We sell printing equipment to university labs and design offices that want curved parts built without support material. They ask for a five-axis desktop filament printer with generatively designed frames, which also shows what such frames can do.

1. The nozzle must meet the part square-on and at any angle up to 80° to either side, and go round it without an end stop.
2. Prints start on a foot of up to 45 x 45 mm. With the part level they may grow to 90 mm across and 125 mm high, and weigh up to 0.5 kg.
3. Speeds: 80 mm/s across, 12 mm/s up and down, 75°/s in tilt, 300°/s in turn.
4. At every position of every axis the machine stays within 350 mm width, 450 mm depth and 440 mm height. Mass is at most 5.5 kg without the adapter.
5. The level print surface bears a hand of 50 N. The nozzle bears 10 N upward while it probes.
6. A finished print comes off with its plate by hand, without tools, and the plate returns to its place.
7. It takes 1.75 mm filament through a 0.4 mm nozzle at up to 250 °C. Only materials that need no heated bed are used, indoors at 15 to 30 °C.
8. Supply is our 24 V, 120 W adapter with a 5.5 x 2.5 mm barrel plug.
9. A stop button lies within reach of one hand. Releasing it must not restart anything.
10. We need 100 machines a year.
11. We mill, turn, laser-cut, bend tube and sheet, weld, print plastics and assemble in house. Foundries, moulders, extruders, platers, heat treaters and circuit board makers supply us.

The designer's answer:

**What the five axes have to carry**

Three straight axes place the nozzle and two rotary ones set its angle to the part. Working forces are small: 10 N at the nozzle and 5 N of print. The structure must withstand a hand of 50 N on the plate and the nozzle running into the table, where the lift drive can push until it stalls. I limit that stall to about 200 N by setting the Z motor's current to 0.7 A. The figure is an estimate to be tested.

**Tilt the part, not the head**

A tilting head keeps the part still, but feeder and hot end stand 136 mm above the nozzle's tip. Laid over to both sides of a 90 mm part they need 90 + 2 x 136 = 362 mm, more than the 350 mm allowed. So the part tilts and turns. Z carries X and the head; Y carries the tilt axis B, and B carries the turning axis C.

**One column and a reaching arm**

A portal with two columns would be stiffer. Its second motor, screw, rail and block weigh 274 + 83 + 254 + 90 = 701 g. On a machine of 4.7 kg that leaves 0.1 kg for the column itself. I use one column at the left, with an arm on a 15 mm rail and one long block. With the head at the far right, 10 N at the nozzle acts 246 mm from the lifting screw that bears it: 2.5 N·m, or 57 N over the block's 43.4 mm of steel. The block lies in a milled channel 32.04 mm wide, which holds X square to Z.

The table runs on two 9 mm rails 104 mm apart, with the bed midway between them. The left block leads. The right one finds its place in clearance holes before its screws are tightened.

**Frames that are poured, then milled**

Base, column, arm, carriage and cradle are branching struts that swell where they fork. Cutters cannot reach behind crossing struts, and a die could not be drawn off them. At 100 a year, A356 poured in printed sand cores gives the shape without a pattern. The foundry ages the castings to T6. Seats carry 1.5 mm of stock and are milled, each rail against its own shoulder.

The column is separate from the base. It stands 36 mm beside the left Y seat and rises 248 mm, so it would block the milling spindle. Three M5 screws and two dowels join them.

**Lifting and crossing**

Z uses a Tr8 x 2 screw. A belt would let the arm drop when the power goes; the 2 mm lead locks itself. Arm and head weigh about 0.94 kg, or 9 N, against 120 N rated.

X and Y use 10 mm wide GT2 belts on 20-tooth pulleys of 6.37 mm pitch radius. The motor's 0.42 N·m gives 0.42 / 0.00637 = 66 N at standstill, and I rate it at 30 N. The loaded table weighs about 2.0 kg and needs 10 N for 5 m/s². One belt end lies in a toothed clamp, the other in a jaw that a screw draws up by as much as 4 mm.

**A cradle held from one end**

A second tilt bearing in front of the bed would relieve the first. But a 32 mm bearing on the tilt axis would reach 49 mm above the print sheet, and the head's cover starts 45 mm above the nozzle and reaches 21 mm in front of it. They would collide near the front edge. So the cradle hangs from a hollow hub in two 6804 bearings, 17.3 mm apart between centres.

This costs bearing load. A hand at the plate's front corner gives 50 x (191 + 17.3) / 17.3 = 602 N on the front bearing. A 200 N crash at the sheet's corner gives 2.4 kN, about its static rating.

The belt drive is 108 to 20 teeth, or 5.4 to 1: 0.42 x 5.4 = 2.27 N·m at standstill, rated 1.6 and peak 2.2. The hand at a corner, 38.5 mm off the axis, asks 1.9 N·m. A steel sector meets a pin at 95° each way.

The B motor is bought with a brake between it and its encoder, which holds 0.5 x 5.4 = 2.7 N·m. It closes at standstill and without power. About 0.5 kg of the cradle hangs 35 mm below the axis and pulls with 0.2 N·m when tilted. Without the brake it may swing when power is cut and push the part against the nozzle, which could pinch and burn fingers.

**Turning without wires**

As the bed is unheated, nothing electric crosses C and no slip ring is needed. A 72-tooth pulley driven by 16 teeth gives 4.5 x 0.12 = 0.54 N·m, rated 0.4. Spinning up a 0.5 kg print of 45 mm radius to 360°/s in 0.1 s takes 0.03 N·m. Two 6801 bearings run inside a post, preloaded by a wave washer.

The 55 mm square plate sits on two dowels and is held by eight pairs of magnets. It fits either way round.

**Head, and the small pieces**

The bought hot end hangs from a captive nut in the head carrier, with a passive piezo ring above its heat sink for probing. The bought feeder stands directly on top. A small pump in the base blows through a brass tube beside the nozzle.

Carrier, covers, large pulleys, case and tray are nylon powder prints in PA12. Their toothed slots, nut pockets and hollow shapes would need moulds with slides, too much tooling for 100 sets. Shafts, sleeves and spacers are turned from 6061. The retainer and tilt sector are laser-cut 304. The feet are printed in PETG.

**Leads, power and stop**

Each moving loom is clipped at both ends and arches between. The C motor's leads pass through the hub's 12 mm bore. The drives and the heater take 3.5 A at most, the brake 6 W / 24 V = 0.25 A and the computer 10 W / 24 V = 0.4 A, so 4.2 A of the adapter's 5 A. Two relays in series feed the drives and the brake, so the stop button also closes the brake. The start button pulls them in and they hold themselves through the stop button, so releasing the stop starts nothing. Both buttons face up in a pod at the right.

**Building and serving it**

Base, column and their rails come first, then the tray of boards from below. The table is built on the bench and set on the Y blocks, and its belt is laid from the right. The arm is lowered over the screw, and the head goes on its block. The boards in the case are wired with its cover off. Once it is closed, the pod and the print plate come last. The air tube slides out downward after one screw is loosened; the head's cover then comes off after one more.

**Check against the brief**

1. Angles: missed close to the plate, met elsewhere. B works to 90° each way and C is endless. With the plate on edge at the right, the heater's 8.5 mm radius keeps the nozzle off its face, and X ends 87 mm from it. At the left the air tube is in the way near the plate, but X reaches further. A half turn of C with the opposite tilt swaps the sides. Parts that need steep angles right down to their foot must start on a printed riser of at least 8.5 mm; 143 - 125 = 18 mm of height is free for it. The buyer has yet to be asked whether a riser will do; if not, the hot end must be slimmer.
2. Print size: met. The sheet is 54 mm square, the nozzle reaches at least 54 mm to each side of the bed's centre, and 256 - 113 = 143 mm of height is free. A tall 0.5 kg print needs about 0.14 N·m in tilt.
3. Speeds: to be tested. The drives are laid out for 150 mm/s in X, 100 in Y, 15 in Z, 90°/s and 360°/s.
4. Space: met. Width is 316 mm. Over the hard parts, depth is 423 mm, of which the brake takes 32, and height 393 mm with the head up; the looms stay within the rest. Mass is estimated at 4.7 kg and is to be weighed. The lever under point 6 is not in these figures; 450 - 423 = 27 mm of depth and 5.5 - 4.7 = 0.8 kg are left for it.
5. Loads: the bearings hold the hand, with 602 N against about 2.4 kN. At a corner it asks 1.9 N·m of the tilt drive, above its rated 1.6 and under its peak of 2.2, so the motor alone would bear it only briefly. The brief sets no time limit, so at standstill the brake holds this hand, with 2.7 N·m. The cast frames are to be load-tested. Their skin is generated from given points and strut sizes, without loads; to count as generative design, those points and sizes must first be worked out from the hand and the crash. The nozzle gives an estimated 0.02 mm per newton, so 0.2 mm at 10 N. The Z drive, rated 120 N, bears that; how well the probe repeats is to be tested.
6. Plate: missed. It needs no tools, but the magnets' pull, estimated at 93 N, is twice the machine's weight, so the other hand must hold the cradle. Pulled with one hand, the machine lifts and then drops, so a lever on the spindle must prise the plate off; its room above the cradle has to be worked out.
7. Filament and heat: met by the bought feeder and hot end, whose order must name 250 °C. Cooling of heat sink and boards is to be tried in a 30 °C room. The machine has no spool holder, so the spool stands beside it.
8. Supply: met, at 4.2 A. The controller's three fan outputs switch the head's fan, the pump and the brake, so the case fan is fed together with the drives.
9. Stop: met. The button lies open on top of the pod, and after its release the relays stay off until start is pressed.
10. Volume: every process suits 100 a year. The hours this takes on our mills and printers have to be worked out.

Weak spots that stay open:
- The lowest 37 mm of Z lie below the level sheet, so only the probe and the controller's limits prevent a crash. Z's current must be lowered until the measured stall leaves the front bearing a margin.
- Two looms bend to about 3.7 times their diameter and need finely stranded wire. If it breaks in a bend test, their arches must be wider.

The model that follows doesn't have the lever yet. It must be in, and both lever and brake tried, before the machine is released.

design.py (build123d, millimetres) builds the pieces and their assembly, and ends with product, the parts list, where each made piece names the folder of its shop programs. Its other words: bodies: what moves as one, the first standing still; joins: how the copies of a body hold; joints: a tree, each at 0 in the pose drawn; stops: copies that meet at the end of a range; couples: gears, screws, belts and cables; cables: drawn only; order: each copy with the way it comes from, and how far; show: about six seconds of the product at work; in_place: wound, tied or threaded where it sits; carries: the load of its use; yearly: how many are made in a year; spec: the ratings, loads, sizes and flows of such a product; drives: what moves each axis; tools: tool points with their payload; unit: two parts of one bought reducer or screw. Part 1 of 5:

FILE: design.py
"""Five-axis desktop filament printer on generatively designed aluminium frames.

Z carries X and the head; Y carries the tilt axis B, which carries the bed's axis C.
The frames are drawn in the machine's coordinates, all other pieces about their own origin.
"""
import functools
import itertools
import math
from collections import defaultdict, namedtuple

from build123d import *


UP, DOWN, FRONT, BACK, LEFT, RIGHT = (0, 0, 1), (0, 0, -1), (0, -1, 0), (0, 1, 0), (-1, 0, 0), (1, 0, 0)
ON, UNDER = (Align.CENTER, Align.CENTER, Align.MIN), (Align.CENTER, Align.CENTER, Align.MAX)

# ---------------------------------------------------------------- standard parts
PITCH = {2.5: 0.45, 3: 0.5, 4: 0.7, 5: 0.8}  # metric coarse threads
CLEAR = {2.2: 2.6, 2.9: 3.4, 3: 3.4, 4: 4.5, 5: 5.5}  # clearance holes
PILOT = {2.2: 1.7, 2.9: 2.3}  # holes for tapping screws
SINK_D = 6.8  # countersink for ISO 10642 M3
INSERT_D, INSERT_L, CLIP_INSERT_D, CLIP_INSERT_L = 4, 4, 5, 6  # brass heat-set inserts M3 and M4
LOOM_D, CLIP_W, CLIP_T, CLIP_SCREW, CLIP_BOSS = 7, 10, 1.2, 11.5, 10  # nylon P-clip 7 for M4; its screw lies 11.5 from the loom
LEAD_CLIP = (3, 6, 0.8, 7, 3.2)  # nylon P-clip 3 for M3: lead, width, thickness, from the lead to the screw, hole
DOWEL_D, DOWEL_L = 3, 8
NUT_FLATS, NUT_H, JAM_NUT_H = 5.5, 2.4, 1.5  # ISO 4032 and ISO 4035, M3
Rail = namedtuple("Rail", "wide high waist pitch sink top gap block_wide block_long steel_long holes deep")
RAIL_15 = Rail(15, 10, 12.6, 40, 4.5, 16, 4, 32, 58.8, 43.4, (25, 25), 4)  # miniature profile rail 15, long block
RAIL_9 = Rail(9, 6.5, 7.4, 20, 3.5, 10, 2, 20, 39.9, 29.9, (16, 15), 3)  # miniature profile rail 9, long block
RAIL_PLAY, STOP_T = 0.2, 4  # between a rail's end and its stop; the stop's thickness
SHOULDER_W, SHOULDER_ROOM = 2.5, {15: 1, 9: 0.5}  # each rail is pushed against a milled shoulder: its width, and its room under the block
Motor = namedtuple("Motor", "side long front rear corner pitch deep")
NEMA_17, NEMA_14 = Motor(42.3, 40, 8, 10, 4, 31, 4.5), Motor(35, 28, 6, 7, 3, 26, 4)
MOTOR_PILOT, SHAFT_D, SHAFT_L, SHAFT_FLAT, ENCODER_T = 22, 5, 24, 2, 5
BRAKE = (40, 32, 1)  # between the B motor and its encoder: diameter, length, chamfer
BELT_PITCH, BELT_W, BELT_BACK, BELT_LAND, BELT_TOOTH = 2, 10, 0.38, 0.254, 0.7  # GT2 belt; depths count from the pitch line
PULLEY_HUB, PULLEY_FLANGE, PULLEY_FACE = 7, 1, 11
PULLEY_MID = PULLEY_HUB + PULLEY_FLANGE + PULLEY_FACE / 2
DRIVE_TEETH, IDLER_GAP, IDLER_SLEEVE = 20, 14, 5.2
ROLLER_D, ROLLER_L, ROLLER_PLAY = 13, 12, 0.5  # the tighteners of the B and C belts: a roller on an eccentric, set with a 10 mm spanner
ECCENTRIC_D, ECCENTRIC_HEX, ECCENTRIC_THROW = 9, (10, 7), 2.2
ECCENTRIC_L = ROLLER_L + ROLLER_PLAY + ECCENTRIC_HEX[1]
# The tighteners of the X and Y belts: one end lies in a clamp, the other in a jaw that a screw draws toward it and a thin nut locks
JAW_L, JAW_TRAVEL, JAW_SIDES, JAW_FLOOR, JAW_TOP, JAW_SCREW, JAW_TONGUE = 12, 4, (-2.4, 9.8), -7, 5.5, 5.3, (1, 5, 2.5)
JAW_STEM, JAW_HEAD = (4, 2.4), (7, 2)  # width and height of the T on which the Y jaw hangs
BELT_GRIP = 2 * JAW_L + JAW_TRAVEL
Bearing = namedtuple("Bearing", "bore outside wide inner_ring outer_ring")  # the rings' shoulders
TILT_BEARING, BED_BEARING = Bearing(20, 32, 7, 23.8, 28.2), Bearing(12, 21, 5, 14.9, 18.1)  # 6804 and 6801
WAVE_WASHER, WAVE_H, WAVE_FREE = (20.6, 17.8, 0.3), 0.5, 1.2  # for a bearing of 21: outside, bore, thickness; its height as fitted, and free: so low that it springs back when pulling off the bed presses it flat
SENSOR_BOSS_T, SENSOR_PROUD = 7, 1
SENSOR_D, SENSOR_PITCH, SENSOR_L, SENSOR_GAP, SENSOR_EAR, SENSOR_NUT = 5, 0.5, 14, 0.5, 10, (7, 2)  # inductive home sensor M5 x 0.5; its thread sets the gap

# ---------------------------------------------------------------- Z axis
Z_RAIL_L, Z_RAIL_MID, Z_BLOCK, Z_RANGE = 240, 221, 256, (-125, 55)
COLUMN_T, COLUMN_SOLE = 8, 97
SCREW_X, SCREW_Y, SCREW_D, SCREW_L, SCREW_LEAD, Z_MOTOR_FACE = -27.5, 22, 8, 250, 2, 72
NUT_SEAT, NUT_FLANGE, NUT_FLANGE_T, NUT_BARREL, NUT_L, NUT_HOLES = 238, 22, 3.5, 10.2, 15, 16  # Tr8 flange nut
COLUMN_FEET = [(0, 15, COLUMN_SOLE), (-25, 52, 79), (-2, 52, COLUMN_SOLE)]  # the column is bolted on, so that the Y seats can be milled
COLUMN_BOSS, COLUMN_PAD_T, COLUMN_DOWELS = 12.5, 7, [(0, 3, COLUMN_SOLE), (5, 52, COLUMN_SOLE)]  # the dowels set X square to Y
Z_SENSOR, Z_SENSOR_SEAT = (15.5, 12.5, 318), 11
COLUMN_CLIP, ARM_CLIP, NUT_WEB = (-8, 72, 168), (-37, 38, NUT_SEAT), (-21, 6.5)  # where the looms are clipped; x and thickness of the web that carries the nut

# ---------------------------------------------------------------- X axis and head
X_RAIL_L, X_RAIL_MID, X_SEAT, X_RAIL_Z, X_BEAM_T, X_RANGE = 220, 130, -11.5, 260, 7, (-80, 90)
X_BELT_Y, X_BELT_Z, X_MOTOR_X, X_MOTOR_FACE, X_SPAN = -24, 286, -41.5, 270, 286
X_IDLER_X, EAR_D, EAR_T = X_MOTOR_X + X_SPAN, 17, 5
ROOT_T, ROOT_SEAT, MOTOR_BOSS_D, MOTOR_BOSS_T, MOTOR_WEB_T = 5.5, 4.5, 9.5, 6.5, 4
CHANNEL, CHANNEL_LEAD = RAIL_15.block_wide + 0.04, 1  # the Z block lies between two milled walls of the arm, which hold X square to Z
MOTOR_CAP = (31, 1.5, 0.6)  # the caps under the X and Z motors: diameter, thickness, chamfer
X_SENSOR, X_SENSOR_SEAT = (40, -7, 270), 267
NOZZLE = (128, -47, 201)
HEAD_BACK = X_SEAT - RAIL_9.top - NOZZLE[1]  # from the nozzle to the X block; the head's sizes count from the nozzle's tip
HEAD_RAIL, HEAD_BELT = X_RAIL_Z - NOZZLE[2], X_BELT_Z - NOZZLE[2]
SINK_D_OUT, SINK_FROM, SINK_TO, NECK_D, NECK_L, PROBE_T = 17, 28, 68.5, 12, 17, 1.5
NECK_PITCH, NECK_NUT, NECK_NUT_SEAT = 1.5, (15, 5), 79.5  # the hot end's nut lies captive in the carrier
SHELF_W, SHELF_FRONT, SHELF_BACK, SHELF_LOW, SHELF_TOP = 46, -9, 13, 77, 87.5
COVER_WALL, COVER_LOW, COVER_EAR, COVER_SCREW = 1.6, 45, 15, (26.3, 63)
CAST_ROOM, BUFFER = 1.5, (-27.5, -21, 2.5)  # the head's room beside the arm's cast faces; its buffer at the left end of X: from, to and height
FEEDER_SCREW_X, FEED_WHEEL, FEED_PINION, FEED_GEAR_Y = 17.5, (4.5, 19), (-4.5, 31), (8, 11)
AIR_TUBE, AIR_TUBE_D, AIR_TUBE_WALL, AIR_TUBE_RUNS, AIR_TUBE_BEND, AIR_TUBE_R = (-28, 5, 96), 5, 0.5, (57, 6), 40, 30
AIR_TIP_D, AIR_TIP_L, AIR_TIP_SPIGOT, AIR_TIP_BORE = 2.5, 8, 3, 1.5
TUBE_CLAMP, TUBE_CLAMP_SIDE, TUBE_SLIT = (-34.5, AIR_TUBE[1], 55.5), 9, 1  # the middle of the screw that pinches the tube
FAN_SIDE, FAN_T, FAN_PITCH, FAN_AT = 20, 10, 16, (1, 58)
TOOL_BOARD, TOOL_BOARD_AT, TOOL_BOARD_HOLES = (36, 32), (-7, 42, 97), [(0, -12.5), (0, 12.5)]
TOOL_PLUGS = {"loom": (0, 0), "motor": (-10, 8), "heater": (-11, -8), "thermistor": (11, -8), "fan": (13.5, 0), "probe": (13, 11.5)}

# ---------------------------------------------------------------- Y axis
Y_RAIL_L, Y_RAIL_MID, Y_SEATS, Y_SEAT_T, Y_BLOCK, Y_RANGE = 200, 19, [(50, 69), (154, 43)], 7, -12, (-45, 105)
Y_BELT_X, Y_BELT_Z, Y_IDLER_Y, Y_SPAN = 65, 57, -86, 246
Y_MOTOR_Y, Y_MOTOR_FACE, Y_PLATE_T = Y_IDLER_Y + Y_SPAN, 49, 4.5
CHEEK_D, CHEEK_T, Y_PAD_T, SPOT_FACE = 15, 6, 5.5, 1
SPOT_FACE_D = 7  # for ISO 7380 M3: the heads stay clear of the walls while the right block finds its place
Y_SENSOR = (144.5, 94, Y_SEATS[1][1] + RAIL_9.gap - SENSOR_GAP)
ANCHOR_Y, ANCHOR_L, ANCHOR_SCREWS = 44, 14, [(70, 87), (77.5, 87)]
ANCHOR_LEAD = 6  # the anchor's clamp lies so far before its seat, and stays clear of the pulley when the Y blocks are on their rear stops
FEET = [(1, -80), (179, -80), (14, 125), (179, 125)]
FOOT_D, FOOT_RIM, FOOT_H, FOOT_TOP, FOOT_BOSS_D, FOOT_BOSS_H, FOOT_SCREW_Z = 37, 7, 14, 20, 17, 8, 6

# ---------------------------------------------------------------- B and C axes
TILT_X, TILT_Z, TILT_STOP, TILT_TEETH = 102, 146, 95, 108  # B works to 90 degrees each way, and meets its stops 5 further on
FLAG_RADII, FLAG_T, STOP_PIN_R, STOP_PIN_L, STOP_PIN_PROUD = (20.5, 31), 2, 27, 10, 3  # a steel sector behind the tilt pulley, whose ends meet a pin in the carriage
FLAG_END = TILT_STOP - 90 + math.degrees(math.asin(DOWEL_D / 2 / STOP_PIN_R))
RING_D, RING_FRONT, HUB_FACE, HUB_PILOT, HUB_D, HUB_T, HUB_BORE, HUB_CIRCLE = 70, 47, 52, 40, 62, 6, 12, 26.5
HOUSING_D, HOUSING_FRONT, HOUSING_BACK, HOUSING_LIP, RETAINER_T, RETAINER_CIRCLE = 47, 66, 92, 2, 2, 19.5
NIP = 0.3  # the rear bearing stands so far out of its housing: the retainer clamps the outer rings even if both are 0.12 narrow
SHIM_T, LOCK_NUT_T, HUB_END, TILT_SENSOR_R = 3, 6, 103, 28
TILT_BELT_Y, TILT_SPAN, TILT_MOTOR_FACE, TILT_PLATE_T = 58, 63.8, 76, 4.5
TILT_MOTOR_Z, TILT_ROLLER, TILT_THROW_WAY, CARRIAGE_CLIP = TILT_Z - TILT_SPAN, (111.2, 103), 67, (81, HOUSING_BACK + 3, 116.5)
CAP_D, CAP_H, CAP_CIRCLE, CAP_SLOT, CAP_SLOT_WAY = 42, 6, 14.5, 12, 215
BED_Y, BED_TURN, BED_TEETH, BED_DRIVE_TEETH, BED_BELT_Z, BED_SPAN = -81, 17, 72, 16, 89.5, 93
BED_MOTOR_Y, BED_MOTOR_FACE, BED_PLATE_T, BED_ROLLER = BED_Y + BED_SPAN, 112, 4.5, (TILT_X - 1.7, -20)
BED_ROLLER_SEAT, CRADLE_CLIP, CRADLE_CLIP_T = 83, (75.5, -13, 95), 8  # a screw through the cradle's left side holds the C sensor's lead
PAD_D, PAD_LOW, PAD_TOP = 52, 70.5, 79.5
STACK_D, POST_D, POST_SPIGOT, POST_FLANGE, POST_H, POST_LIP, STACK_CIRCLE = 46.5, 26, 1.5, 2.5, 21.5, 2.1, 18
PULLEY_LOW, DISC_LOW, DISC_TOP = 83, 102.5, 108
BED_SIDE, BED_T, SHEET_T, MAGNET_D, MAGNET_T, BED_DOWEL_R = 55, 4, 1, 8, 3, 9
MAGNET_SEAT = MAGNET_T + 0.1  # the bed lies on the disc, not on the magnets
BED_SENSOR = (TILT_X, BED_Y + STACK_CIRCLE, PULLEY_LOW - SENSOR_GAP)
LID_Y, LID_D, LID_H, LID_SCREW_X = -56, 36, 6.5, 11
LID_FLAT = 10  # beside this strip the sensor cover is crowned about B, and so swings clear of the Y rail's stop

# ---------------------------------------------------------------- case and tray
CASE_AT, CASE_L, CASE_H, CASE_T, CASE_BULGE, CASE_STEP, CASE_R, CASE_WALL, CHASSIS_T = (0, 62, 18), 136, 103, 27, 46, 50, 8, 2, 3
CASE_BOSSES = [(9, 46), (44, 15), (42, 64)]  # along y and z from the case's corner
COVER_SCREWS, COVER_REAR_SCREWS, COVER_POST = [(8, 95), (8, 20)], [(129, 96), (129, 52)], 14
CONTROLLER, CONTROLLER_AT, CONTROLLER_HOLES, POST_HIGH = (104, 84), (67, 52), (96, 76), 6
DRIVER, DRIVERS_AT, DRIVER_HOLES, DRIVER_POST = (42, 34), [(43, 21), (87, 21)], (36, 28), 3
PLATE_SPAN, PLATE_T, PLATE_POST, PLATE_SCREWS = (14, 116, 2.5, 38), 2.5, 23, [(18, 6), (112, 6)]  # the drivers stand on a plate before the controller, so that all is wired with the cover off
CASE_FAN_AT, CASE_FAN, CASE_FAN_T, CASE_FAN_PITCH, CASE_FAN_SEAT = (-21.5, 25), 40, 10, 32, 1  # it blows in at the back, along both sides of that plate, and out at the vents
VENT_D, VENT_FIRST, VENT_PITCH, VENT_COUNT, FRONT_HOLE = 3.4, (-38, 7), (5.5, 5), (7, 8), (-35.5, 26)
CASE_CLIP = (CHASSIS_T + 4, 46, 82)
SOCKET_AT, STOP_AT, START_AT = (4, -28), -18, 11  # on the pod: x and z on its back, and y on its top
SOCKET_NECK, SOCKET_FLATS, SOCKET_NUT, STOP_NECK, STOP_NUT = 12, 11, (14, 4.3), 16, (20, 4)  # DC socket M12 x 1 and 16 mm stop button
START_NECK, START_PITCH, START_NUT = 12, 0.75, (14, 3)  # 12 mm start button
BOARD_T, BOARD_CORNER, BOARD_HOLE = 1.6, 2, 2.7
TRAY_AT, TRAY_W, TRAY_L, TRAY_T, TRAY_SKIRT = (60, -55, 30), 58, 163, 2.5, 14
TRAY_BOSSES = [(-22.5, 6.5), (21, 6.5), (-22.5, 93), (0, 157)]  # from the middle of the tray's front edge
COMPUTER, COMPUTER_Y, COMPUTER_HOLES = (56, 85), 126, [(x, y) for x in (-24.5, 24.5) for y in (-39, 19)]  # its sockets face the open back
POWER_BOARD, POWER_BOARD_Y, POWER_BOARD_HOLES = (56, 66), 47, [(x, y) for x in (-24.5, 24.5) for y in (-29.5, 29.5)]
POWER_TERMINALS = {"in": (-22.5, 18), "start": (-22.5, 4), "stop": (-22.5, -9), "drives": (22.5, 18), "5 V": (22.5, -20)}
PUMP_D, PUMP_L, PUMP_AT, PUMP_WRAP = 24, 52, (25, 118, 14), 7  # its clips reach so far over its axis
POD_AT, POD_SIZE, POD_WALL, POD_EAR_Y, POD_SEAT, POD_EAR_T = (186, 58, 56), (36, 72, 42), 2, 44, 43, 4  # the switch pod on the right side, by the middle of its top

# ---------------------------------------------------------------- struts
CAGE, ROOT_FLARE, FORK_SWELL, CROTCH_WEB = 1.52, 1.2, 1.3, 1.3  # a cage's corner over the strut's radius; swell at roots, forks and crotches
QUARTIC = ((36, 0, 0, 0, 0), (-39, 144, -108, 48, -9), (26, -128, 240, -128, 26), (-9, 48, -108, 144, -39), (0, 0, 0, 0, 36))  # Bezier points through five even points

BASE_NODES = dict(
    toe=(1, -79, 15), ankle=(3, -73, 25), knee=(6, -66, 38), thigh=(13, -60, 56), hip=(20, -55, 67), finger=(38, -57, 66), finger_tip=(50, -56, 64),
    stay=(-9, -28, 63), under=(-14, -4, 84, (0.2, 1, -0.4)), crown=(3, -3, 90, (0.5, 1, 0.1)), blade=(16, -32, 76, (1, 0.6, 0.3)), arch=(-28, 2, 89), arch_end=(-38, 8, 77), arch_root=(-39, 11, 71),
    sill_1=(23, -68, 29), sill_2=(39, -72, 26), sill_3=(61, -76, 24), sill_4=(86, -78, 23.5), web=(102, -76, 30, BACK), web_mid=(122, -74, 31.5, BACK), web_end=(143, -73, 32, BACK),
    shin=(157, -74, 23.5), instep=(170, -77, 18), right_toe=(182, -80, 17), riser=(42, -70, 38), neck=(52, -71, 52), neck_top=(50, -68, 66), brow=(75, -74, 42), brow_end=(89, -76, 37),
    tray_1=(37, -48, 35), tray_2=(81, -48, 35), web_back=(141, -73, 32, UP), right_front=(155, -63, 41), mid_back=(118, -74, 32, UP), right_stay=(155, -36, 41),
    # behind the column
    nape=(5, 19, 93), fork=(14, 32, 74), left_mid=(50, 36, 64), motor_stay=(-18, 44, 77), spine=(11, 52, 70), heel=(6, 52, 94), back=(13, 80, 50), back_low=(14, 106, 32), rear_toe=(14, 125, 18),
    left_rear=(50, 84, 64), case_foot=(13, 82, 49, RIGHT), case_top=(9, 104, 82), hoop=(11, 26, 45), hoop_mid=(32, 0, 49), left_front=(50, -10, 64), keel=(57, -18, 41), keel_mid=(104, -8, 36), right_mid=(154, 2, 38),
    tray_3=(37, 38, 35), tie=(130, 55, 32), right_back=(154, 56, 38), rear_1=(48, 117, 34), rear_2=(104, 116, 30), rear_3=(152, 113, 28), right_rear=(154, 104, 39), far_toe=(179, 125, 18),
    left_end=(50, 104, 64), plate_foot=(48, 117, 34, UP), plate_low=(52, 136, 43), tray_4=(60, 101, 35), rear_mid=(68, 117, 32))
BASE_STRUTS = [
    (4.3, "toe ankle knee"), (5.3, "knee thigh"), (7, "thigh hip"), (5, "hip finger"), (4, "finger finger_tip"), (4.2, "knee stay"), (5, "stay under"), (7, "under arch"), (4.2, "arch arch_end arch_root"),
    ((12, 8), "under crown"), ((12, 6), "crown blade"), ((8, 5), "blade hip"), (3.4, "knee sill_1 sill_2 sill_3 sill_4"), (4.2, "sill_4 web"), ((10, 3.8), "web web_mid"), ((8, 3.8), "web_mid web_end"),
    ((7, 4.5), "web_end shin"), (4, "shin instep right_toe"), (4.2, "sill_2 riser"), (5, "riser neck"), (3.8, "neck neck_top"), (4.2, "neck brow brow_end web"), (3, "riser tray_1"), (3, "brow tray_2"),
    (3.2, "web_back right_front"), (3, "mid_back right_stay"), (6.5, "nape fork spine back"), (5.2, "fork left_mid"), (5.5, "fork motor_stay"), (5, "spine heel"), (5.5, "back back_low"), (4.3, "back_low rear_toe"),
    (3.8, "back left_rear"), (3.2, "case_foot case_top"), (4.5, "spine hoop hoop_mid"), (3.5, "hoop_mid left_front"), (4.5, "hoop_mid keel"), (4, "keel keel_mid"), (3.6, "keel_mid right_mid"), (3, "hoop tray_3"),
    (3.6, "keel_mid tie rear_2"), (3.4, "tie right_back"), (4, "back_low rear_1 rear_mid rear_2 rear_3"), (3.4, "rear_3 right_rear"), (3.6, "rear_3 far_toe"), (3.6, "rear_1 left_end"), (3, "plate_foot plate_low"), (3, "rear_mid tray_4")]
COLUMN_NODES = dict(
    heel=(-25, 52, 81), calf=(-26, 52, 104), knee=(-25, 52, 149), thigh=(-15, 48, 177), hip=(-5, 28, 205), top=(-1, 8, 234), spine=(0, 7, 262), spine_end=(0, 5, 332), stay=(-11, 32, 139), stay_end=(-1, 4, 125),
    inner_heel=(-2, 52, 99), inner_calf=(-1, 48, 128), inner_knee=(1, 38, 150), inner_thigh=(0, 27, 178), prop=(1, 22, 124), prop_end=(0, 9, 106), rung_end=(0, 4, 168))
COLUMN_STRUTS = [(5.2, "heel calf"), (6.2, "calf knee"), (5.5, "knee thigh hip"), (5.5, "hip top"), (4.2, "top spine"), (3, "spine spine_end"), (4.6, "knee stay stay_end"), (5, "inner_heel inner_calf inner_knee"),
                 (4.6, "inner_knee inner_thigh hip"), (4.2, "inner_knee prop prop_end"), (3.8, "inner_thigh rung_end")]
ARM_NODES = dict(
    root=(15, -9, 246), low_1=(35, -4, 243), low_2=(63, 0, 243), low_3=(106, 1, 247), low_4=(150, 0, 251), low_5=(182, -3, 255), low_end=(206, -8, 260), post_1=(66, -8, 260), post_2=(118, -8, 260), post_3=(160, -8, 260),
    top_root=(16, -9, 263), rear_1=(34, 8, 262), rear_2=(76, 17, 261), rear_3=(128, 15, 262), rear_4=(176, 6, 265), hump=(206, 3, 271), tail=(230, 2, 272), tail_end=(245, -10, 277), tie_1=(96, -8, 260), tie_2=(222, -8, 260))
ARM_STRUTS = [(5, "root low_1"), (2.8, "low_1 low_2 low_3 low_4 low_5 low_end"), (2.6, "low_2 post_1"), (2.6, "low_3 post_2"), (2.6, "low_4 post_3"), (3.2, "top_root rear_1 rear_2 rear_3 rear_4 hump tail tail_end"),
              (3, "low_1 rear_1"), (2.6, "rear_2 tie_1"), (2.6, "low_3 rear_3"), (2.6, "hump tie_2")]
HORN = (0.25, -1, 0.35)
HORN_NODES = dict(boss=(-27, -39, 273.5), neck=(-14, -36, 275.5, HORN), bend=(3, -28, 272, HORN), belly=(7, -20, 260, HORN), root=(2, -13, 242, HORN))
HORN_STRUTS = [(3, "boss neck"), ((5, 4), "neck bend"), ((15, 6), "bend belly"), ((12, 7), "belly root")]
NUT_NODES = dict(left=(-36, 16, 241), left_mid=(-44, 8, 256), left_top=(-50, 2, 270), left_end=(-53, -7, 274), right=(-21, 14, 241), right_mid=(-23, 6, 256), right_top=(-26, 2, 270), right_end=(-31, -7, 274))
NUT_STRUTS = [(3.2, "left left_mid left_top left_end"), (3.2, "right right_mid right_top right_end"), (2.8, "left_mid right_mid")]
CARRIAGE_NODES = dict(
    left_pad=(50, 1, 82), left_1=(53, 20, 90), left_2=(61, 44, 103), left_3=(66, 68, 125), left_4=(73, 73, 142), left_top=(85, 77, 148), inner=(75, 70, 116), inner_top=(90, 77, 132), lug=(65, 50, 89), low=(72, 68, 83), plate=(84, 74, 82),
    # the right side
    right_pad=(154, 1, 56), right_1=(153, 24, 68), right_2=(145, 54, 95), right_3=(137, 72, 124), right_top=(119, 77, 142), right_low=(135, 68, 80), right_plate=(120, 74, 76))
CARRIAGE_STRUTS = [(5.2, "left_pad left_1 left_2"), (3.6, "left_2 left_3 left_4 left_top"), (3.6, "low inner inner_top"), (4.2, "left_2 lug low plate"),
                   (5.4, "right_pad right_1 right_2"), (4.8, "right_2 right_3 right_top"), (4.4, "right_1 right_low right_plate")]
CRADLE_NODES = dict(  # the left side, x from the tilt axis; the right side is its mirror image
    top_root=(-23, 54, 165), top=(-25, 43, 161), top_1=(-25, 27, 149), top_2=(-25, 12, 138), top_3=(-25, -4, 116), waist=(-25, -16, 105), shoulder=(-26, -47, 104), nose=(-29, -70, 93), instep=(-27, -82, 80), toe=(-14, -89, 75),
    low=(-21, 54, 128), low_1=(-24, 36, 121), low_2=(-24, 17, 108), low_3=(-24, -8, 91), low_4=(-24, -32, 79), low_5=(-23, -56, 76), low_end=(-15, -70, 75), post=(-24, -26, 94), rear_post=(-26, -57, 88))
CRADLE_STRUTS = [(7, "top_root top"), (3.8, "top top_1 top_2 top_3 waist"), (3.6, "waist shoulder"), (4.4, "shoulder nose"), (6.5, "nose instep"), (4, "instep toe"), (5.5, "low low_1"), (3.6, "low_1 low_2 low_3 low_4 low_5 low_end"),
                 (2.4, "top_2 low_1"), (3, "top_3 low_2"), (3, "waist post low_4"), (2.6, "shoulder rear_post low_5")]


# ---------------------------------------------------------------- features that many pieces share
def at(point, way=UP, x=None):
    """A place whose z points along way."""
    return Plane(origin=point, z_dir=way, x_dir=x or (BACK if way[0] else RIGHT)).location


def step(point, way, distance):
    return tuple(p + w * distance for p, w in zip(point, way))


def placed(place, points):
    return [tuple(round(n, 6) for n in (place * Pos(p)).position) for p in points]


def way_of(place, axis="z_dir"):
    return tuple(round(n, 9) for n in getattr(Plane(place), axis))


def grid(pitch_x, pitch_y):
    return [(x * pitch_x / 2, y * pitch_y / 2) for x in (-1, 1) for y in (-1, 1)]


def circle(radius, angles):
    return [(radius * math.cos(math.radians(a)), radius * math.sin(math.radians(a))) for a in angles]


def pitch_radius(teeth):
    return teeth * BELT_PITCH / math.tau


def block(x0, x1, y0, y1, z0, z1, mode=Mode.ADD):
    with Locations(((x0 + x1) / 2, (y0 + y1) / 2, (z0 + z1) / 2)):
        Box(abs(x1 - x0), abs(y1 - y0), abs(z1 - z0), mode=mode)


def bosses(points, way, d, length, mode=Mode.ADD):
    """Cylinders that start at the points and run along way."""
    with Locations(*[at(p, way) for p in points]):
        Cylinder(d / 2, length, align=ON, mode=mode)


def bores(points, way, d, length):
    bosses(points, way, d, length, Mode.SUBTRACT)


def rounded_box(x0, x1, y0, y1, z0, z1, radius, axis=None):
    with BuildPart(mode=Mode.PRIVATE) as box:
        block(x0, x1, y0, y1, z0, z1)
        fillet(box.edges().filter_by(axis) if axis else box.edges(), radius)
    return box.part


def outline(plane, corners, radius=0):
    """A polygon on a plane, grown all round by the radius."""
    with BuildSketch(plane, mode=Mode.PRIVATE) as sketch:
        if len(corners) == 1:
            with Locations(*corners):
                Circle(radius)
        elif len(corners) == 2:
            SlotArc(Edge.make_line(*corners), 2 * radius)
        else:
            area = sum(a[0] * b[1] - a[1] * b[0] for a, b in zip(corners, corners[1:] + corners[:1]))
            Polygon(*(corners if area > 0 else corners[::-1]), align=None)
            if radius:
                offset(amount=radius)
    return sketch.sketch


def pad(sketch, amount, radius):
    """Adds a pad whose far edge is rounded."""
    face = sketch.faces()[0]
    with BuildPart(mode=Mode.PRIVATE) as padded:
        extrude(sketch, amount)
        fillet(padded.faces().sort_by(Axis(face.center(), face.normal_at() * amount))[-1].edges(), radius)
    add(padded.part)


def turned(profile, mode=Mode.ADD):
    """Revolves (radius, z) points about z."""
    return revolve(outline(Plane.XZ, profile), Axis.Z, mode=mode)


def across(y):
    """The plane at y with coordinates (x, z); it faces the front."""
    return Plane.XZ.offset(-y)


# kind: drill, ream, bore, seat (a flat floor), sink (clearance and countersink), tap, or fine (a sensor's thread). side: the way that the mouth faces
Holes = namedtuple("Holes", "name kind d depth side points")
LEAD_IN, OVER_MOUTH = 0.3, 3


def thread_pitch(holes):
    return SENSOR_PITCH if holes.kind == "fine" else PITCH[holes.d]


def hole_tool(holes):
    r, depth = holes.d / 2, holes.depth
    if holes.kind in ("tap", "fine"):
        core, floor = r - thread_pitch(holes) / 2, depth + 3 * thread_pitch(holes)
        profile = [(r, OVER_MOUTH), (r, -depth), (core, -depth), (core, -floor), (0, -floor - 0.6 * core)]
    elif holes.kind == "sink":
        profile = [(SINK_D / 2 + 1.5, 1.5), (r, r - SINK_D / 2), (r, -depth), (0, -depth - 0.6 * r)]
    elif holes.kind in ("bore", "ream"):
        profile = [(r + LEAD_IN, OVER_MOUTH), (r + LEAD_IN, 0), (r, -LEAD_IN), (r, -depth), (0, -depth - 0.6 * r * (holes.kind == "ream"))]
    else:
        profile = [(r, OVER_MOUTH + 9 * (holes.kind == "seat")), (r, -depth), (0, -depth - 0.6 * r * (holes.kind == "drill"))]
    with BuildPart(mode=Mode.PRIVATE) as tool:
        turned([(0, profile[0][1]), *profile])
    return tool.part


def cut(table):
    """Cuts every hole of a table."""
    add([at(p, holes.side) * tool for holes in table for tool in [hole_tool(holes)] for p in holes.points], mode=Mode.SUBTRACT)


# The cutter's tip covers the line or polygon through the points, or a circle of radius grow about one point; it comes from the side named
Facing = namedtuple("Facing", "name side cutter points grow", defaults=(0,))
STOCK, CUTTER_REACH = 1.5, 110


def mill(table):
    """Takes off what the cutters sweep."""
    for facing in table:
        plane = Plane(at(facing.points[0], facing.side))
        corners = [tuple(plane.to_local_coords(Vector(p)))[:2] for p in facing.points]
        extrude(outline(plane, corners, facing.grow + facing.cutter / 2), CUTTER_REACH, dir=facing.side, mode=Mode.SUBTRACT)


def threads(table):
    return [{"male": False, "d": h.d, "pitch": thread_pitch(h), "from": p, "to": step(p, h.side, -h.depth)} for h in table if h.kind in ("tap", "fine") for p in h.points]


# ---------------------------------------------------------------- branching struts
def mix(*terms):
    """The sum of (weight, point) terms."""
    return tuple(sum(w * p[i] for w, p in terms) for i in range(3))


def cage(nodes, chains):
    """A cage of quads round the struts. Each strut is a four-sided tube; at a fork the tubes share two poles and a point in each crotch."""
    at = {name: Vector(*p[:3]) for name, p in nodes.items()}
    size = {name: {} for name in nodes}
    for radius, names in chains:
        for a, b in itertools.pairwise(names.split()):
            size[a][b] = size[b][a] = radius if isinstance(radius, tuple) else (radius, radius)
    way = {(a, b): (at[b] - at[a]).normalized() for a in nodes for b in size[a]}
    pole = {a: Vector(p[3]).normalized() for a, p in nodes.items() if len(p) > 3}
    for a in nodes:
        if a not in pole and len(size[a]) > 2:
            triples = itertools.combinations([way[a, b] for b in size[a]], 3)
            pole[a] = max(((q - p).cross(r - p) for p, q, r in triples), key=lambda v: v.length).normalized()
    while len(pole) < len(nodes):
        pole |= {a: pole[b] for a in nodes if a not in pole for b in size[a] if b in pole}
    points, quads, rings = [], [], {}

    def corner(p):
        points.append(p)
        return len(points) - 1

    def ring(centre, along, up, wide, thick):
        up = (up - along * up.dot(along)).normalized()
        return [corner(centre + v * CAGE) for v in (up * thick, along.cross(up) * wide, up * -thick, up.cross(along) * wide)]

    for a, ends in size.items():
        names, up = list(ends), pole[a]
        wide, thick = (sum(s[i] for s in ends.values()) / len(ends) for i in (0, 1))
        if len(names) == 1:
            rings[a, names[0]] = ring(at[a], way[a, names[0]], up, wide * ROOT_FLARE, thick * ROOT_FLARE)
            quads.append(rings[a, names[0]][::-1])
        elif len(names) == 2:
            rings[a, names[0]] = ring(at[a], (way[a, names[0]] - way[a, names[1]]).normalized(), up, wide, thick)
            rings[a, names[1]] = rings[a, names[0]][::-1]
        else:
            flat = {b: (way[a, b] - up * way[a, b].dot(up)).normalized() for b in names}
            turn = {b: math.atan2(up.cross(flat[names[0]]).dot(flat[b]), flat[names[0]].dot(flat[b])) % math.tau for b in names[1:]} | {names[0]: 0}
            names.sort(key=turn.get)
            poles = [corner(at[a] + up * (side * FORK_SWELL * max(s[1] for s in ends.values()))) for side in (1, -1)]
            crotches = []
            for b, c in zip(names, names[1:] + names[:1]):
                gap, share = (turn[c] - turn[b]) % math.tau, ends[b][0] / (ends[b][0] + ends[c][0])
                reach = CAGE * (ends[b][0] + ends[c][0]) / 2 / math.sin(min(gap, math.pi) / 2)
                if gap < 0.8 * math.pi:
                    reach = min(reach * CROTCH_WEB, 0.42 * min((at[n] - at[a]).length for n in (b, c)) / math.cos(gap / 2))
                rise = (way[a, b] + way[a, c]).dot(up) / 2 * max(math.cos(gap / 2), 0)
                crotches.append(corner(at[a] + (flat[b] * math.cos(gap * share) + up.cross(flat[b]) * math.sin(gap * share) + up * rise) * reach))
            for k, b in enumerate(names):
                rings[a, b] = [poles[0], crotches[k - 1], poles[1], crotches[k]]
    for a, b in [pair for pair in way if pair[0] < pair[1]]:
        along, first, last = way[a, b], rings[a, b], rings[b, a][::-1]
        across = lambda r, k: (v := points[r[k]] - points[r[k - 2]]) - along * v.dot(along)
        last = max((last[k:] + last[:k] for k in range(4)), key=lambda r: sum(across(r, k).normalized().dot(across(first, k).normalized()) for k in (0, 1)))
        start, end = max((points[k] - at[a]).dot(along) for k in first), min((points[k] - at[a]).dot(along) for k in last)
        wide, thick = size[a][b]
        if across(first, 0).normalized().cross(pole[a]).length > 0.7:
            wide, thick = thick, wide
        stations = [] if len(size[a]) == len(size[b]) == 2 else [0.5] if end - start < 8 * wide else [0.22, 0.78]
        waists = [ring(at[a] + along * (start + (end - start) * s), along, across(first, 0).normalized() * (1 - s) + across(last, 0).normalized() * s, wide, thick) for s in stations]
        for p, q in itertools.pairwise([first, *waists, last]):
            quads += [[p[k - 1], p[k], q[k], q[k - 1]] for k in range(4)]
    return {k: tuple(p) for k, p in enumerate(points)}, quads


def rounded_off(points, grids):
    """One Catmull-Clark step on grids of point names. Gives the finer points and grids, and where the given points come to lie on the smooth skin."""
    middles, faces_at, edges_at, faces_on = {}, defaultdict(list), defaultdict(list), defaultdict(list)
    for grid in grids:
        for i, j in itertools.product(range(len(grid) - 1), repeat=2):
            quad = grid[i][j], grid[i + 1][j], grid[i + 1][j + 1], grid[i][j + 1]
            middle = middles[frozenset(quad)] = mix(*((0.25, points[k]) for k in quad))
            for k in range(4):
                faces_at[quad[k]].append(middle)
                edges_at[quad[k]].append(points[quad[k - 1]])
                faces_on[frozenset((quad[k], quad[k - 1]))].append(middle)
    finer, skin = dict(middles), {}
    for edge, faces in faces_on.items():
        finer[edge] = mix(*((0.25, p) for p in (*faces, *(points[k] for k in edge))))
    for k, faces in faces_at.items():
        n = len(faces)
        finer[frozenset((k,))] = mix(((n - 2) / n, points[k]), *((1 / n**2, p) for p in faces + edges_at[k]))
        skin[k] = mix(((n - 1) / (n + 5), points[k]), *((4 / n / (n + 5), p) for p in faces), *((2 / n / (n + 5), p) for p in edges_at[k]))
    halves = [(i // 2, (i + 1) // 2) for i in range(2 * len(grids[0]) - 1)]
    return finer, [[[frozenset(grid[i][j] for i in rows for j in columns) for columns in halves] for rows in halves] for grid in grids], skin


def branches(nodes, chains):
    """Smooth solids of struts that flow into each other. nodes: name: (x, y, z[, the way a flat strut faces]); chains: (radius or (half width, half thickness), the nodes it passes)."""
    points, quads = cage(nodes, chains)
    grids = [[[a, d], [b, c]] for a, b, c, d in quads]
    for _ in range(2):
        points, grids, skin = rounded_off(points, grids)
    skin = rounded_off(points, grids)[2]
    through = lambda row: [mix(*((w / 36, p) for w, p in zip(weights, row))) for weights in QUARTIC]
    patches = [[through(column) for column in zip(*(through([skin[k] for k in row]) for row in grid))] for grid in grids]
    return [Solid(Shell(faces)) for faces in Face.sew_faces([Face.make_bezier_surface(patch) for patch in patches])]


# ---------------------------------------------------------------- the five frames
# Each frame is a casting with stock on its seats, less what the cutters sweep and less its holes.
def rail_holes(rail, length):
    count = int(length // rail.pitch)
    return [(k - (count - 1) / 2) * rail.pitch for k in range(count)]


def seat_ends(middle, length):
    return middle - length / 2 - RAIL_PLAY, middle + length / 2 + RAIL_PLAY


def shoulder_high(rail):
    return rail.gap - SHOULDER_ROOM[rail.wide]


def rail_shoulder(place, rail, length, deep):
    """Adds the shoulder of a rail, with its stock. The rail runs along the place's x, and the shoulder lies toward its -y."""
    back, flank, high = -rail.wide / 2 - SHOULDER_W, STOCK - rail.wide / 2, shoulder_high(rail)
    section = [(back, -deep), (flank, -deep), (flank + 2 * high, STOCK), (flank, high + STOCK), (back, high + STOCK)]  # as cast, its flank slopes down to the seat
    with BuildPart(mode=Mode.PRIVATE) as shoulder:
        extrude(outline(Plane.YZ, section), seat_ends(0, length)[1], both=True)
    add(place * shoulder.part)


def rail_seat(axis, place, rail, length, over):
    """The cuts for a rail: the shoulder's top, the seat up to the shoulder, and one across each stop, which frees the corner."""
    end, half, cutter = seat_ends(0, length)[1] - 5, rail.wide / 2, 10
    return [Facing(f"{axis} rail shoulder", way_of(place), cutter, placed(place, [(s, -half, shoulder_high(rail)) for s in (-end, end)])),
            Facing(f"{axis} rail seat", way_of(place), cutter, placed(place, flat(-end, end, cutter / 2 - half, half + over, 0))),
            *[Facing(f"{axis} rail stop", way_of(place), cutter, placed(place, [(s, 0, 0), (s, -half - SHOULDER_W, 0)])) for s in (-end, end)]]


def on_axis(y, spots):
    return [(TILT_X + u, y, TILT_Z + v) for u, v in spots]


def on_bed(z, spots):
    return [(TILT_X + u, BED_Y + v, z) for u, v in spots]


Z_RAIL, Z_SLIDER = (at((0, 0, z), FRONT, UP) for z in (Z_RAIL_MID, Z_BLOCK))
X_RAIL, X_SLIDER = (at((x, X_SEAT, X_RAIL_Z), FRONT, LEFT) for x in (X_RAIL_MID, NOZZLE[0]))
Y_RAILS, Y_SLIDERS = ([at((x, y, z), UP, BACK) for x, z in Y_SEATS] for y in (Y_RAIL_MID, Y_BLOCK))
Z_ENDS, X_ENDS, Y_ENDS = seat_ends(Z_RAIL_MID, Z_RAIL_L), seat_ends(X_RAIL_MID, X_RAIL_L), seat_ends(Y_RAIL_MID, Y_RAIL_L)
Z_RAIL_SCREWS = [(0, 0, Z_RAIL_MID + s) for s in rail_holes(RAIL_15, Z_RAIL_L)]
X_RAIL_SCREWS = [(X_RAIL_MID + s, X_SEAT, X_RAIL_Z) for k, s in enumerate(rail_holes(RAIL_9, X_RAIL_L)) if k in (0, 1, 3, 5, 8, 10)]
Y_RAIL_SCREWS = [(x, Y_RAIL_MID + s, z) for x, z in Y_SEATS for k, s in enumerate(rail_holes(RAIL_9, Y_RAIL_L)) if k in (0, 1, 3, 5, 7, 9)]
Z_MOTOR_SCREWS = [(SCREW_X + u, SCREW_Y + v, Z_MOTOR_FACE) for u, v in grid(NEMA_17.pitch, NEMA_17.pitch) if u < 0 or v > 0]
X_MOTOR_SCREWS = [(X_MOTOR_X + u, X_BELT_Y + v, X_MOTOR_FACE) for u, v in grid(NEMA_17.pitch, NEMA_17.pitch) if u > 0 or v > 0]
Y_MOTOR_SCREWS = [(Y_MOTOR_FACE + Y_PLATE_T, Y_MOTOR_Y + u, Y_BELT_Z + v) for u, v in grid(NEMA_17.pitch, NEMA_17.pitch)]
TILT_MOTOR_SCREWS = [(TILT_X + u, TILT_MOTOR_FACE, TILT_MOTOR_Z + v) for u, v in grid(NEMA_17.pitch, NEMA_17.pitch)]
BED_MOTOR_SCREWS = [(TILT_X + u, BED_MOTOR_Y + v, BED_MOTOR_FACE) for u, v in grid(NEMA_14.pitch, NEMA_14.pitch)]
ROOT_SCREWS = [(u, -RAIL_15.top, Z_BLOCK + v) for u, v in grid(*RAIL_15.holes) if u < 0 or v < 0]
NUT_SCREWS = [(SCREW_X + u, SCREW_Y + v, NUT_SEAT) for u, v in circle(NUT_HOLES / 2, (135, 315))]
LEFT_PAD_SCREWS, RIGHT_PAD_SCREWS = ([(x + u, Y_BLOCK + v, z + RAIL_9.top + Y_PAD_T) for v, u in grid(*RAIL_9.holes)] for x, z in Y_SEATS)
POD_SCREWS = [(POD_AT[0], POD_AT[1] + side * POD_EAR_Y, POD_SEAT) for side in (-1, 1)]
TRAY_SCREWS = [(TRAY_AT[0] + u, TRAY_AT[1] + v, TRAY_AT[2]) for u, v in TRAY_BOSSES]
CASE_SCREWS = [(CHASSIS_T, CASE_AT[1] + u, CASE_AT[2] + v) for u, v in CASE_BOSSES]
FOOT_SCREWS = [(x, y, FOOT_H) for x, y in FEET]
HUB_SCREWS, FLAG_SCREWS, PULLEY_SCREWS, HUB_DOWEL = (circle(HUB_CIRCLE, angles) for angles in ((90, 245, 295), (30, 150), (270,), (330,)))
RETAINER_SCREWS, CAP_SCREWS, CAP_PEGS = circle(RETAINER_CIRCLE, (90, 210, 330)), circle(CAP_CIRCLE, (165,)), circle(CAP_CIRCLE, (345,))
POST_SCREWS, LID_SCREWS = circle(STACK_CIRCLE, (30, 150, 270)), [(TILT_X + side * LID_SCREW_X, LID_Y + 6, PAD_LOW) for side in (-1, 1)]
Y_IDLER_SCREW, X_IDLER_SCREW = (Y_BELT_X - IDLER_GAP / 2 - CHEEK_T, Y_IDLER_Y, Y_BELT_Z), (X_IDLER_X, X_BELT_Y, X_BELT_Z + IDLER_GAP / 2 + EAR_T)
TILT_SENSOR = on_axis(HOUSING_FRONT - SENSOR_PROUD, circle(TILT_SENSOR_R, (30,)))[0]  # sees the flag on one side of its home, and nothing on the other
STOP_PIN = (TILT_X, HOUSING_FRONT, TILT_Z - STOP_PIN_R)
TILT_PLATE_FRONT, MOTOR_SEAT = TILT_MOTOR_FACE - TILT_PLATE_T, 4  # a motor screw's head lies this far from the motor's face
TILT_THROW = next((u, 0, v) for u, v in circle(1, (TILT_THROW_WAY,)))  # an eccentric's throw lies along its belt, where it takes up most
TILT_ROLLER_SCREW, BED_ROLLER_SCREW = step((TILT_ROLLER[0], TILT_PLATE_FRONT, TILT_ROLLER[1]), TILT_THROW, ECCENTRIC_THROW), step((*BED_ROLLER, BED_ROLLER_SEAT), FRONT, ECCENTRIC_THROW)
PILOT_BORE = MOTOR_PILOT + 0.1


def moved(points, way, distance):
    return [step(p, way, distance) for p in points]


def flat(x0, x1, y0, y1, z):
    return [(x0, y0, z), (x1, y0, z), (x1, y1, z), (x0, y1, z)]


def upright(x0, x1, z0, z1, y):
    return [(x0, y, z0), (x1, y, z0), (x1, y, z1), (x0, y, z1)]


def round_square(points):
    return [points[k] for k in (0, 1, 3, 2)]


BASE_FACINGS = [
    *[Facing("foot boss", DOWN, 14, [p], 3) for p in FOOT_SCREWS],
    *[Facing("tray boss", DOWN, 14, [p]) for p in TRAY_SCREWS],
    Facing("Z motor seat", DOWN, 14, flat(SCREW_X - 15, SCREW_X + 15, SCREW_Y - 15, COLUMN_FEET[1][1], Z_MOTOR_FACE)),
    Facing("column pad", UP, 14, flat(-3, 3, -6, COLUMN_FEET[0][1] + 2, COLUMN_SOLE)),
    Facing("inner column pad", UP, 14, [step(COLUMN_FEET[2], LEFT, 1), step(COLUMN_FEET[2], RIGHT, 10)]),
    Facing("outer column pad", UP, 14, [COLUMN_FEET[1]]),
    *[facing for place in Y_RAILS for facing in rail_seat("Y", place, RAIL_9, Y_RAIL_L, 1)],
    *[Facing("pod boss", UP, 14, [p]) for p in POD_SCREWS],
    Facing("Y sensor boss", UP, 14, [step(Y_SENSOR, DOWN, SENSOR_PROUD)]),
    Facing("idler gap", UP, 10, flat(Y_BELT_X - 2, Y_BELT_X + 2, Y_IDLER_Y - 9, Y_IDLER_Y + 18, Y_BELT_Z - 8.5)),
    Facing("Y motor seat", UP, 14, [(Y_MOTOR_FACE - 7, Y_MOTOR_Y + s, Y_BELT_Z - 22) for s in (-22, 22)]),
    *[Facing("case boss", UP, 14, [(x - 7, y + s, z - 5.5) for s in (-3.5, 5)]) for x, y, z in CASE_SCREWS]]

BASE_HOLES = [
    Holes("Y rails", "tap", 3, Y_SEAT_T + 1, UP, Y_RAIL_SCREWS),
    Holes("column dowels", "ream", DOWEL_D - 0.02, DOWEL_L / 2 + 1, UP, COLUMN_DOWELS),
    Holes("pod", "tap", 3, Y_SEAT_T + 1, UP, POD_SCREWS),
    Holes("column screws", "drill", CLEAR[5], COLUMN_PAD_T + 2, UP, COLUMN_FEET),
    Holes("Z motor screw heads", "seat", 6, 0, UP, moved(Z_MOTOR_SCREWS, UP, MOTOR_SEAT)),
    Holes("Y sensor", "fine", SENSOR_D, SENSOR_BOSS_T + 1, UP, [step(Y_SENSOR, DOWN, SENSOR_PROUD)]),
    Holes("feet", "tap", 4, FOOT_BOSS_H + 5, DOWN, FOOT_SCREWS),
    Holes("tray", "tap", 3, 6.5, DOWN, TRAY_SCREWS),
    Holes("column screw heads", "seat", 10, 0, DOWN, moved(COLUMN_FEET, DOWN, COLUMN_PAD_T)),
    Holes("Z motor pilot", "bore", PILOT_BORE, MOTOR_BOSS_T, DOWN, [(SCREW_X, SCREW_Y, Z_MOTOR_FACE)]),
    Holes("Z motor screws", "drill", CLEAR[3], MOTOR_BOSS_T, DOWN, Z_MOTOR_SCREWS),
    Holes("case", "tap", 3, 6, LEFT, CASE_SCREWS),
    Holes("idler screw", "sink", CLEAR[3], CHEEK_T + 1, LEFT, [Y_IDLER_SCREW]),
    Holes("idler thread", "tap", 3, CHEEK_T + 1.5, LEFT, [step(Y_IDLER_SCREW, RIGHT, IDLER_GAP + CHEEK_T)]),
    Holes("Y motor screws", "sink", CLEAR[3], Y_PLATE_T + 1, RIGHT, Y_MOTOR_SCREWS),
    Holes("Y motor pilot", "drill", MOTOR_PILOT + 0.25, Y_PLATE_T + 1, RIGHT, [(Y_MOTOR_FACE + Y_PLATE_T, Y_MOTOR_Y, Y_BELT_Z)])]


@functools.cache
def base_casting():
    half, nose = RAIL_9.wide / 2, IDLER_GAP / 2 - STOCK
    with BuildPart() as base:
        for x, z in Y_SEATS:
            block(x - half, x + half, *Y_ENDS, z - Y_SEAT_T, z + STOCK)
            for y, way in zip(Y_ENDS, (-1, 1)):  # end stops
                block(x - half, x + half, y - way * STOCK, y + way * STOP_T, z - Y_SEAT_T, z + RAIL_9.high + 1)
        for place in Y_RAILS:
            rail_shoulder(place, RAIL_9, Y_RAIL_L, Y_SEAT_T)
        for x, y, z in POD_SCREWS:  # lugs of the pod
            extrude(outline(Plane.XY.offset(z - Y_SEAT_T), [(Y_SEATS[1][0] + 6, y), (x, y)], 4.5), Y_SEAT_T - 1)
            bosses([(x, y, z + STOCK)], DOWN, 10, Y_SEAT_T + STOCK)
        bosses(moved(FOOT_SCREWS, DOWN, STOCK), UP, FOOT_BOSS_D, FOOT_BOSS_H + STOCK)
        bosses(moved(TRAY_SCREWS, DOWN, STOCK), UP, 9, 9.5 + STOCK)
        bosses(moved(CASE_SCREWS, LEFT, STOCK), RIGHT, 9, 10 + STOCK)
        bosses([step(Y_SENSOR, DOWN, SENSOR_PROUD + SENSOR_BOSS_T)], UP, SENSOR_EAR + 2, SENSOR_BOSS_T + STOCK)
        # pads of the column
        (x, y, z), outer_foot, inner_foot = COLUMN_FEET
        extrude(outline(Plane.XY.offset(z + STOCK), [(x - 4.5, -6), (x + 4.5, -6), (x + 4.5, y + 3.5), (x - 4.5, y + 3.5)], 3.5), -COLUMN_PAD_T - 2 * STOCK)
        extrude(outline(Plane.XY.offset(z + STOCK), [inner_foot[:2], (inner_foot[0] + 8, inner_foot[1])], COLUMN_BOSS / 2), -COLUMN_PAD_T - 2 * STOCK)
        bosses([step(outer_foot, UP, STOCK)], DOWN, COLUMN_BOSS, COLUMN_PAD_T + 2 * STOCK)
        # seat of the Z motor
        seat = Plane.XY.offset(Z_MOTOR_FACE - STOCK)
        front_left, rear_left, rear_right = [p[:2] for p in Z_MOTOR_SCREWS]
        extrude(outline(seat, [front_left, (SCREW_X + 10, front_left[1] + 4), rear_right, outer_foot[:2], rear_left], 4), MOTOR_WEB_T + STOCK)
        bosses(moved(Z_MOTOR_SCREWS, DOWN, STOCK), UP, MOTOR_BOSS_D, MOTOR_BOSS_T + STOCK)
        bores([(SCREW_X, SCREW_Y, Z_MOTOR_FACE - STOCK)], UP, PILOT_BORE - 3, MOTOR_BOSS_T + STOCK)
        # plate of the Y motor
        corners = [p[1:] for p in round_square(Y_MOTOR_SCREWS)]
        extrude(outline(Plane.YZ.offset(Y_MOTOR_FACE - STOCK), corners, 5.5), Y_PLATE_T + STOCK)
        seat_low = Y_SEATS[0][1] - Y_SEAT_T
        extrude(outline(Plane.YZ.offset(Y_MOTOR_FACE - STOCK), [(Y_ENDS[1] + 4.5, seat_low + 3), (corners[0][0] - 9, corners[0][1]), corners[0], corners[1]], 3), Y_PLATE_T + STOCK)
        # fork of the Y idler
        for way in (-1, 1):
            cheek = Plane.YZ.offset(Y_BELT_X + way * nose)
            pad(outline(cheek, [(Y_IDLER_Y, Y_BELT_Z), (Y_IDLER_Y + 9, Y_BELT_Z - 6)], CHEEK_D / 2), way * (CHEEK_T + STOCK), 2.5)
        extrude(outline(Plane.YZ.offset(Y_BELT_X - IDLER_GAP / 2 - 2), [(Y_IDLER_Y + 3, Y_BELT_Z - 11.5), (Y_IDLER_Y + 11, Y_BELT_Z - 12.5)], 2.4), IDLER_GAP + 4)
        add(branches(BASE_NODES, BASE_STRUTS))
    return base.part


def make_base_frame():
    with BuildPart() as base:
        add(base_casting())
        mill(BASE_FACINGS)
        cut(BASE_HOLES)
    return base.part


COLUMN_FACINGS = [
    *rail_seat("Z", Z_RAIL, RAIL_15, Z_RAIL_L, 0),
    Facing("soles", FRONT, 14, [(x, COLUMN_FEET[2][1] + 7, COLUMN_SOLE - 7) for x in (-10, 12)]),
    Facing("outer sole", FRONT, 14, [(COLUMN_FEET[1][0] + s, COLUMN_FEET[1][1] + 7, COLUMN_FEET[1][2] - 7) for s in (-7, 7)])]
COLUMN_HOLES = [
    Holes("Z rail", "tap", 3, COLUMN_T + 3.5, FRONT, Z_RAIL_SCREWS),
    Holes("Z sensor", "fine", SENSOR_D, SENSOR_L - 3, RIGHT, [(Z_SENSOR_SEAT, *Z_SENSOR[1:])]),
    Holes("loom clips", "tap", 4, 11, RIGHT, [COLUMN_CLIP]),
    Holes("feet", "tap", 5, 10.5, DOWN, COLUMN_FEET),
    Holes("dowels", "ream", DOWEL_D + 0.03, DOWEL_L / 2 + 1, DOWN, COLUMN_DOWELS)]


@functools.cache
def column_casting():
    half, (x, y, z) = RAIL_15.wide / 2, COLUMN_FEET[0]
    with BuildPart() as column:
        block(-half, half, -STOCK, COLUMN_T, *Z_ENDS)
        block(-half, half, -RAIL_15.high, COLUMN_T, COLUMN_SOLE - STOCK, Z_ENDS[0] + STOCK)  # end stops
        block(-half, half, -RAIL_15.high, COLUMN_T, Z_ENDS[1] - STOCK, Z_ENDS[1] + STOP_T)
        extrude(outline(Plane.XY.offset(z - STOCK), [(x, COLUMN_T - 1), (x, y)], COLUMN_BOSS / 2), 16 + STOCK)
        rail_shoulder(Z_RAIL, RAIL_15, Z_RAIL_L, COLUMN_T - 2)
        bosses([step(COLUMN_FEET[1], DOWN, STOCK)], UP, COLUMN_BOSS, 6 + STOCK)
        pad(outline(Plane.XY.offset(z - STOCK), [COLUMN_FEET[2][:2], (COLUMN_DOWELS[1][0] - 1.5, COLUMN_DOWELS[1][1])], COLUMN_BOSS / 2), 9 + STOCK, 2)
        extrude(outline(Plane.YZ.offset(Z_SENSOR_SEAT), [(COLUMN_T - 1, Z_SENSOR[2]), Z_SENSOR[1:]], SENSOR_EAR / 2), -SENSOR_BOSS_T)
        bosses([COLUMN_CLIP], LEFT, CLIP_BOSS, 9)  # lug for the looms
        extrude(outline(Plane.XY.offset(COLUMN_CLIP[2]), [(COLUMN_CLIP[0] - 10, COLUMN_NODES["thigh"][1] + 2), (COLUMN_CLIP[0] - 4.5, COLUMN_CLIP[1] - 2)], 4), 3.5, both=True)
        add(branches(COLUMN_NODES, COLUMN_STRUTS))
    return column.part


def make_column():
    with BuildPart() as column:
        add(column_casting())
        mill(COLUMN_FACINGS)
        cut(COLUMN_HOLES)
    return column.part


ARM_FACINGS = [
    *rail_seat("X", X_RAIL, RAIL_9, X_RAIL_L, 3),
    Facing("idler gap", FRONT, 10, upright(X_IDLER_X - 9, X_IDLER_X + 9, X_BELT_Z - 2, X_BELT_Z + 2, X_BELT_Y + 9.5)),
    Facing("Z block seat", BACK, 10, upright(5 - CHANNEL / 2, CHANNEL / 2 - 5, Z_BLOCK - 18, Z_BLOCK + 18, -RAIL_15.top)),
    Facing("Z block's lead-in", BACK, 10, [(side * (CHANNEL / 2 - 5 + flare), -RAIL_15.top, Z_BLOCK - v) for side, flare, v in ((-1, CHANNEL_LEAD, 19), (1, CHANNEL_LEAD, 19), (1, -1, 11), (-1, -1, 11))]),
    Facing("X motor seat", DOWN, 10, flat(X_MOTOR_X - 17, X_MOTOR_X + 17, X_BELT_Y - 17, X_BELT_Y + 17, X_MOTOR_FACE)),
    Facing("nut seat", DOWN, 10, [(SCREW_X, SCREW_Y, NUT_SEAT)], 8),
    Facing("loom clip seat", DOWN, 10, [ARM_CLIP], 3)]
ARM_HOLES = [
    Holes("X rail", "tap", 3, X_BEAM_T + 1, FRONT, X_RAIL_SCREWS),
    Holes("block screw heads", "seat", 6, 10, FRONT, moved(ROOT_SCREWS, FRONT, ROOT_SEAT + 10)),
    Holes("block screws", "drill", CLEAR[3], ROOT_T + 1, FRONT, moved(ROOT_SCREWS, FRONT, ROOT_SEAT)),
    Holes("X motor pilot", "bore", PILOT_BORE, MOTOR_BOSS_T, DOWN, [(X_MOTOR_X, X_BELT_Y, X_MOTOR_FACE)]),
    Holes("nut barrel", "drill", NUT_BARREL + 0.3, 8, DOWN, [(SCREW_X, SCREW_Y, NUT_SEAT)]),
    Holes("nut screws", "tap", 3, 7, DOWN, NUT_SCREWS),
    Holes("loom clip", "tap", 4, 7.5, DOWN, [ARM_CLIP]),
    Holes("X motor screws", "sink", CLEAR[3], MOTOR_BOSS_T + 1, UP, moved(X_MOTOR_SCREWS, UP, MOTOR_BOSS_T)),
    Holes("X sensor", "fine", SENSOR_D, SENSOR_L, UP, [(*X_SENSOR[:2], X_SENSOR_SEAT)]),
    Holes("idler screw", "sink", CLEAR[3], EAR_T + 1, UP, [X_IDLER_SCREW]),
    Holes("idler thread", "tap", 3, EAR_T + 2.5, UP, [step(X_IDLER_SCREW, DOWN, IDLER_GAP + EAR_T)])]
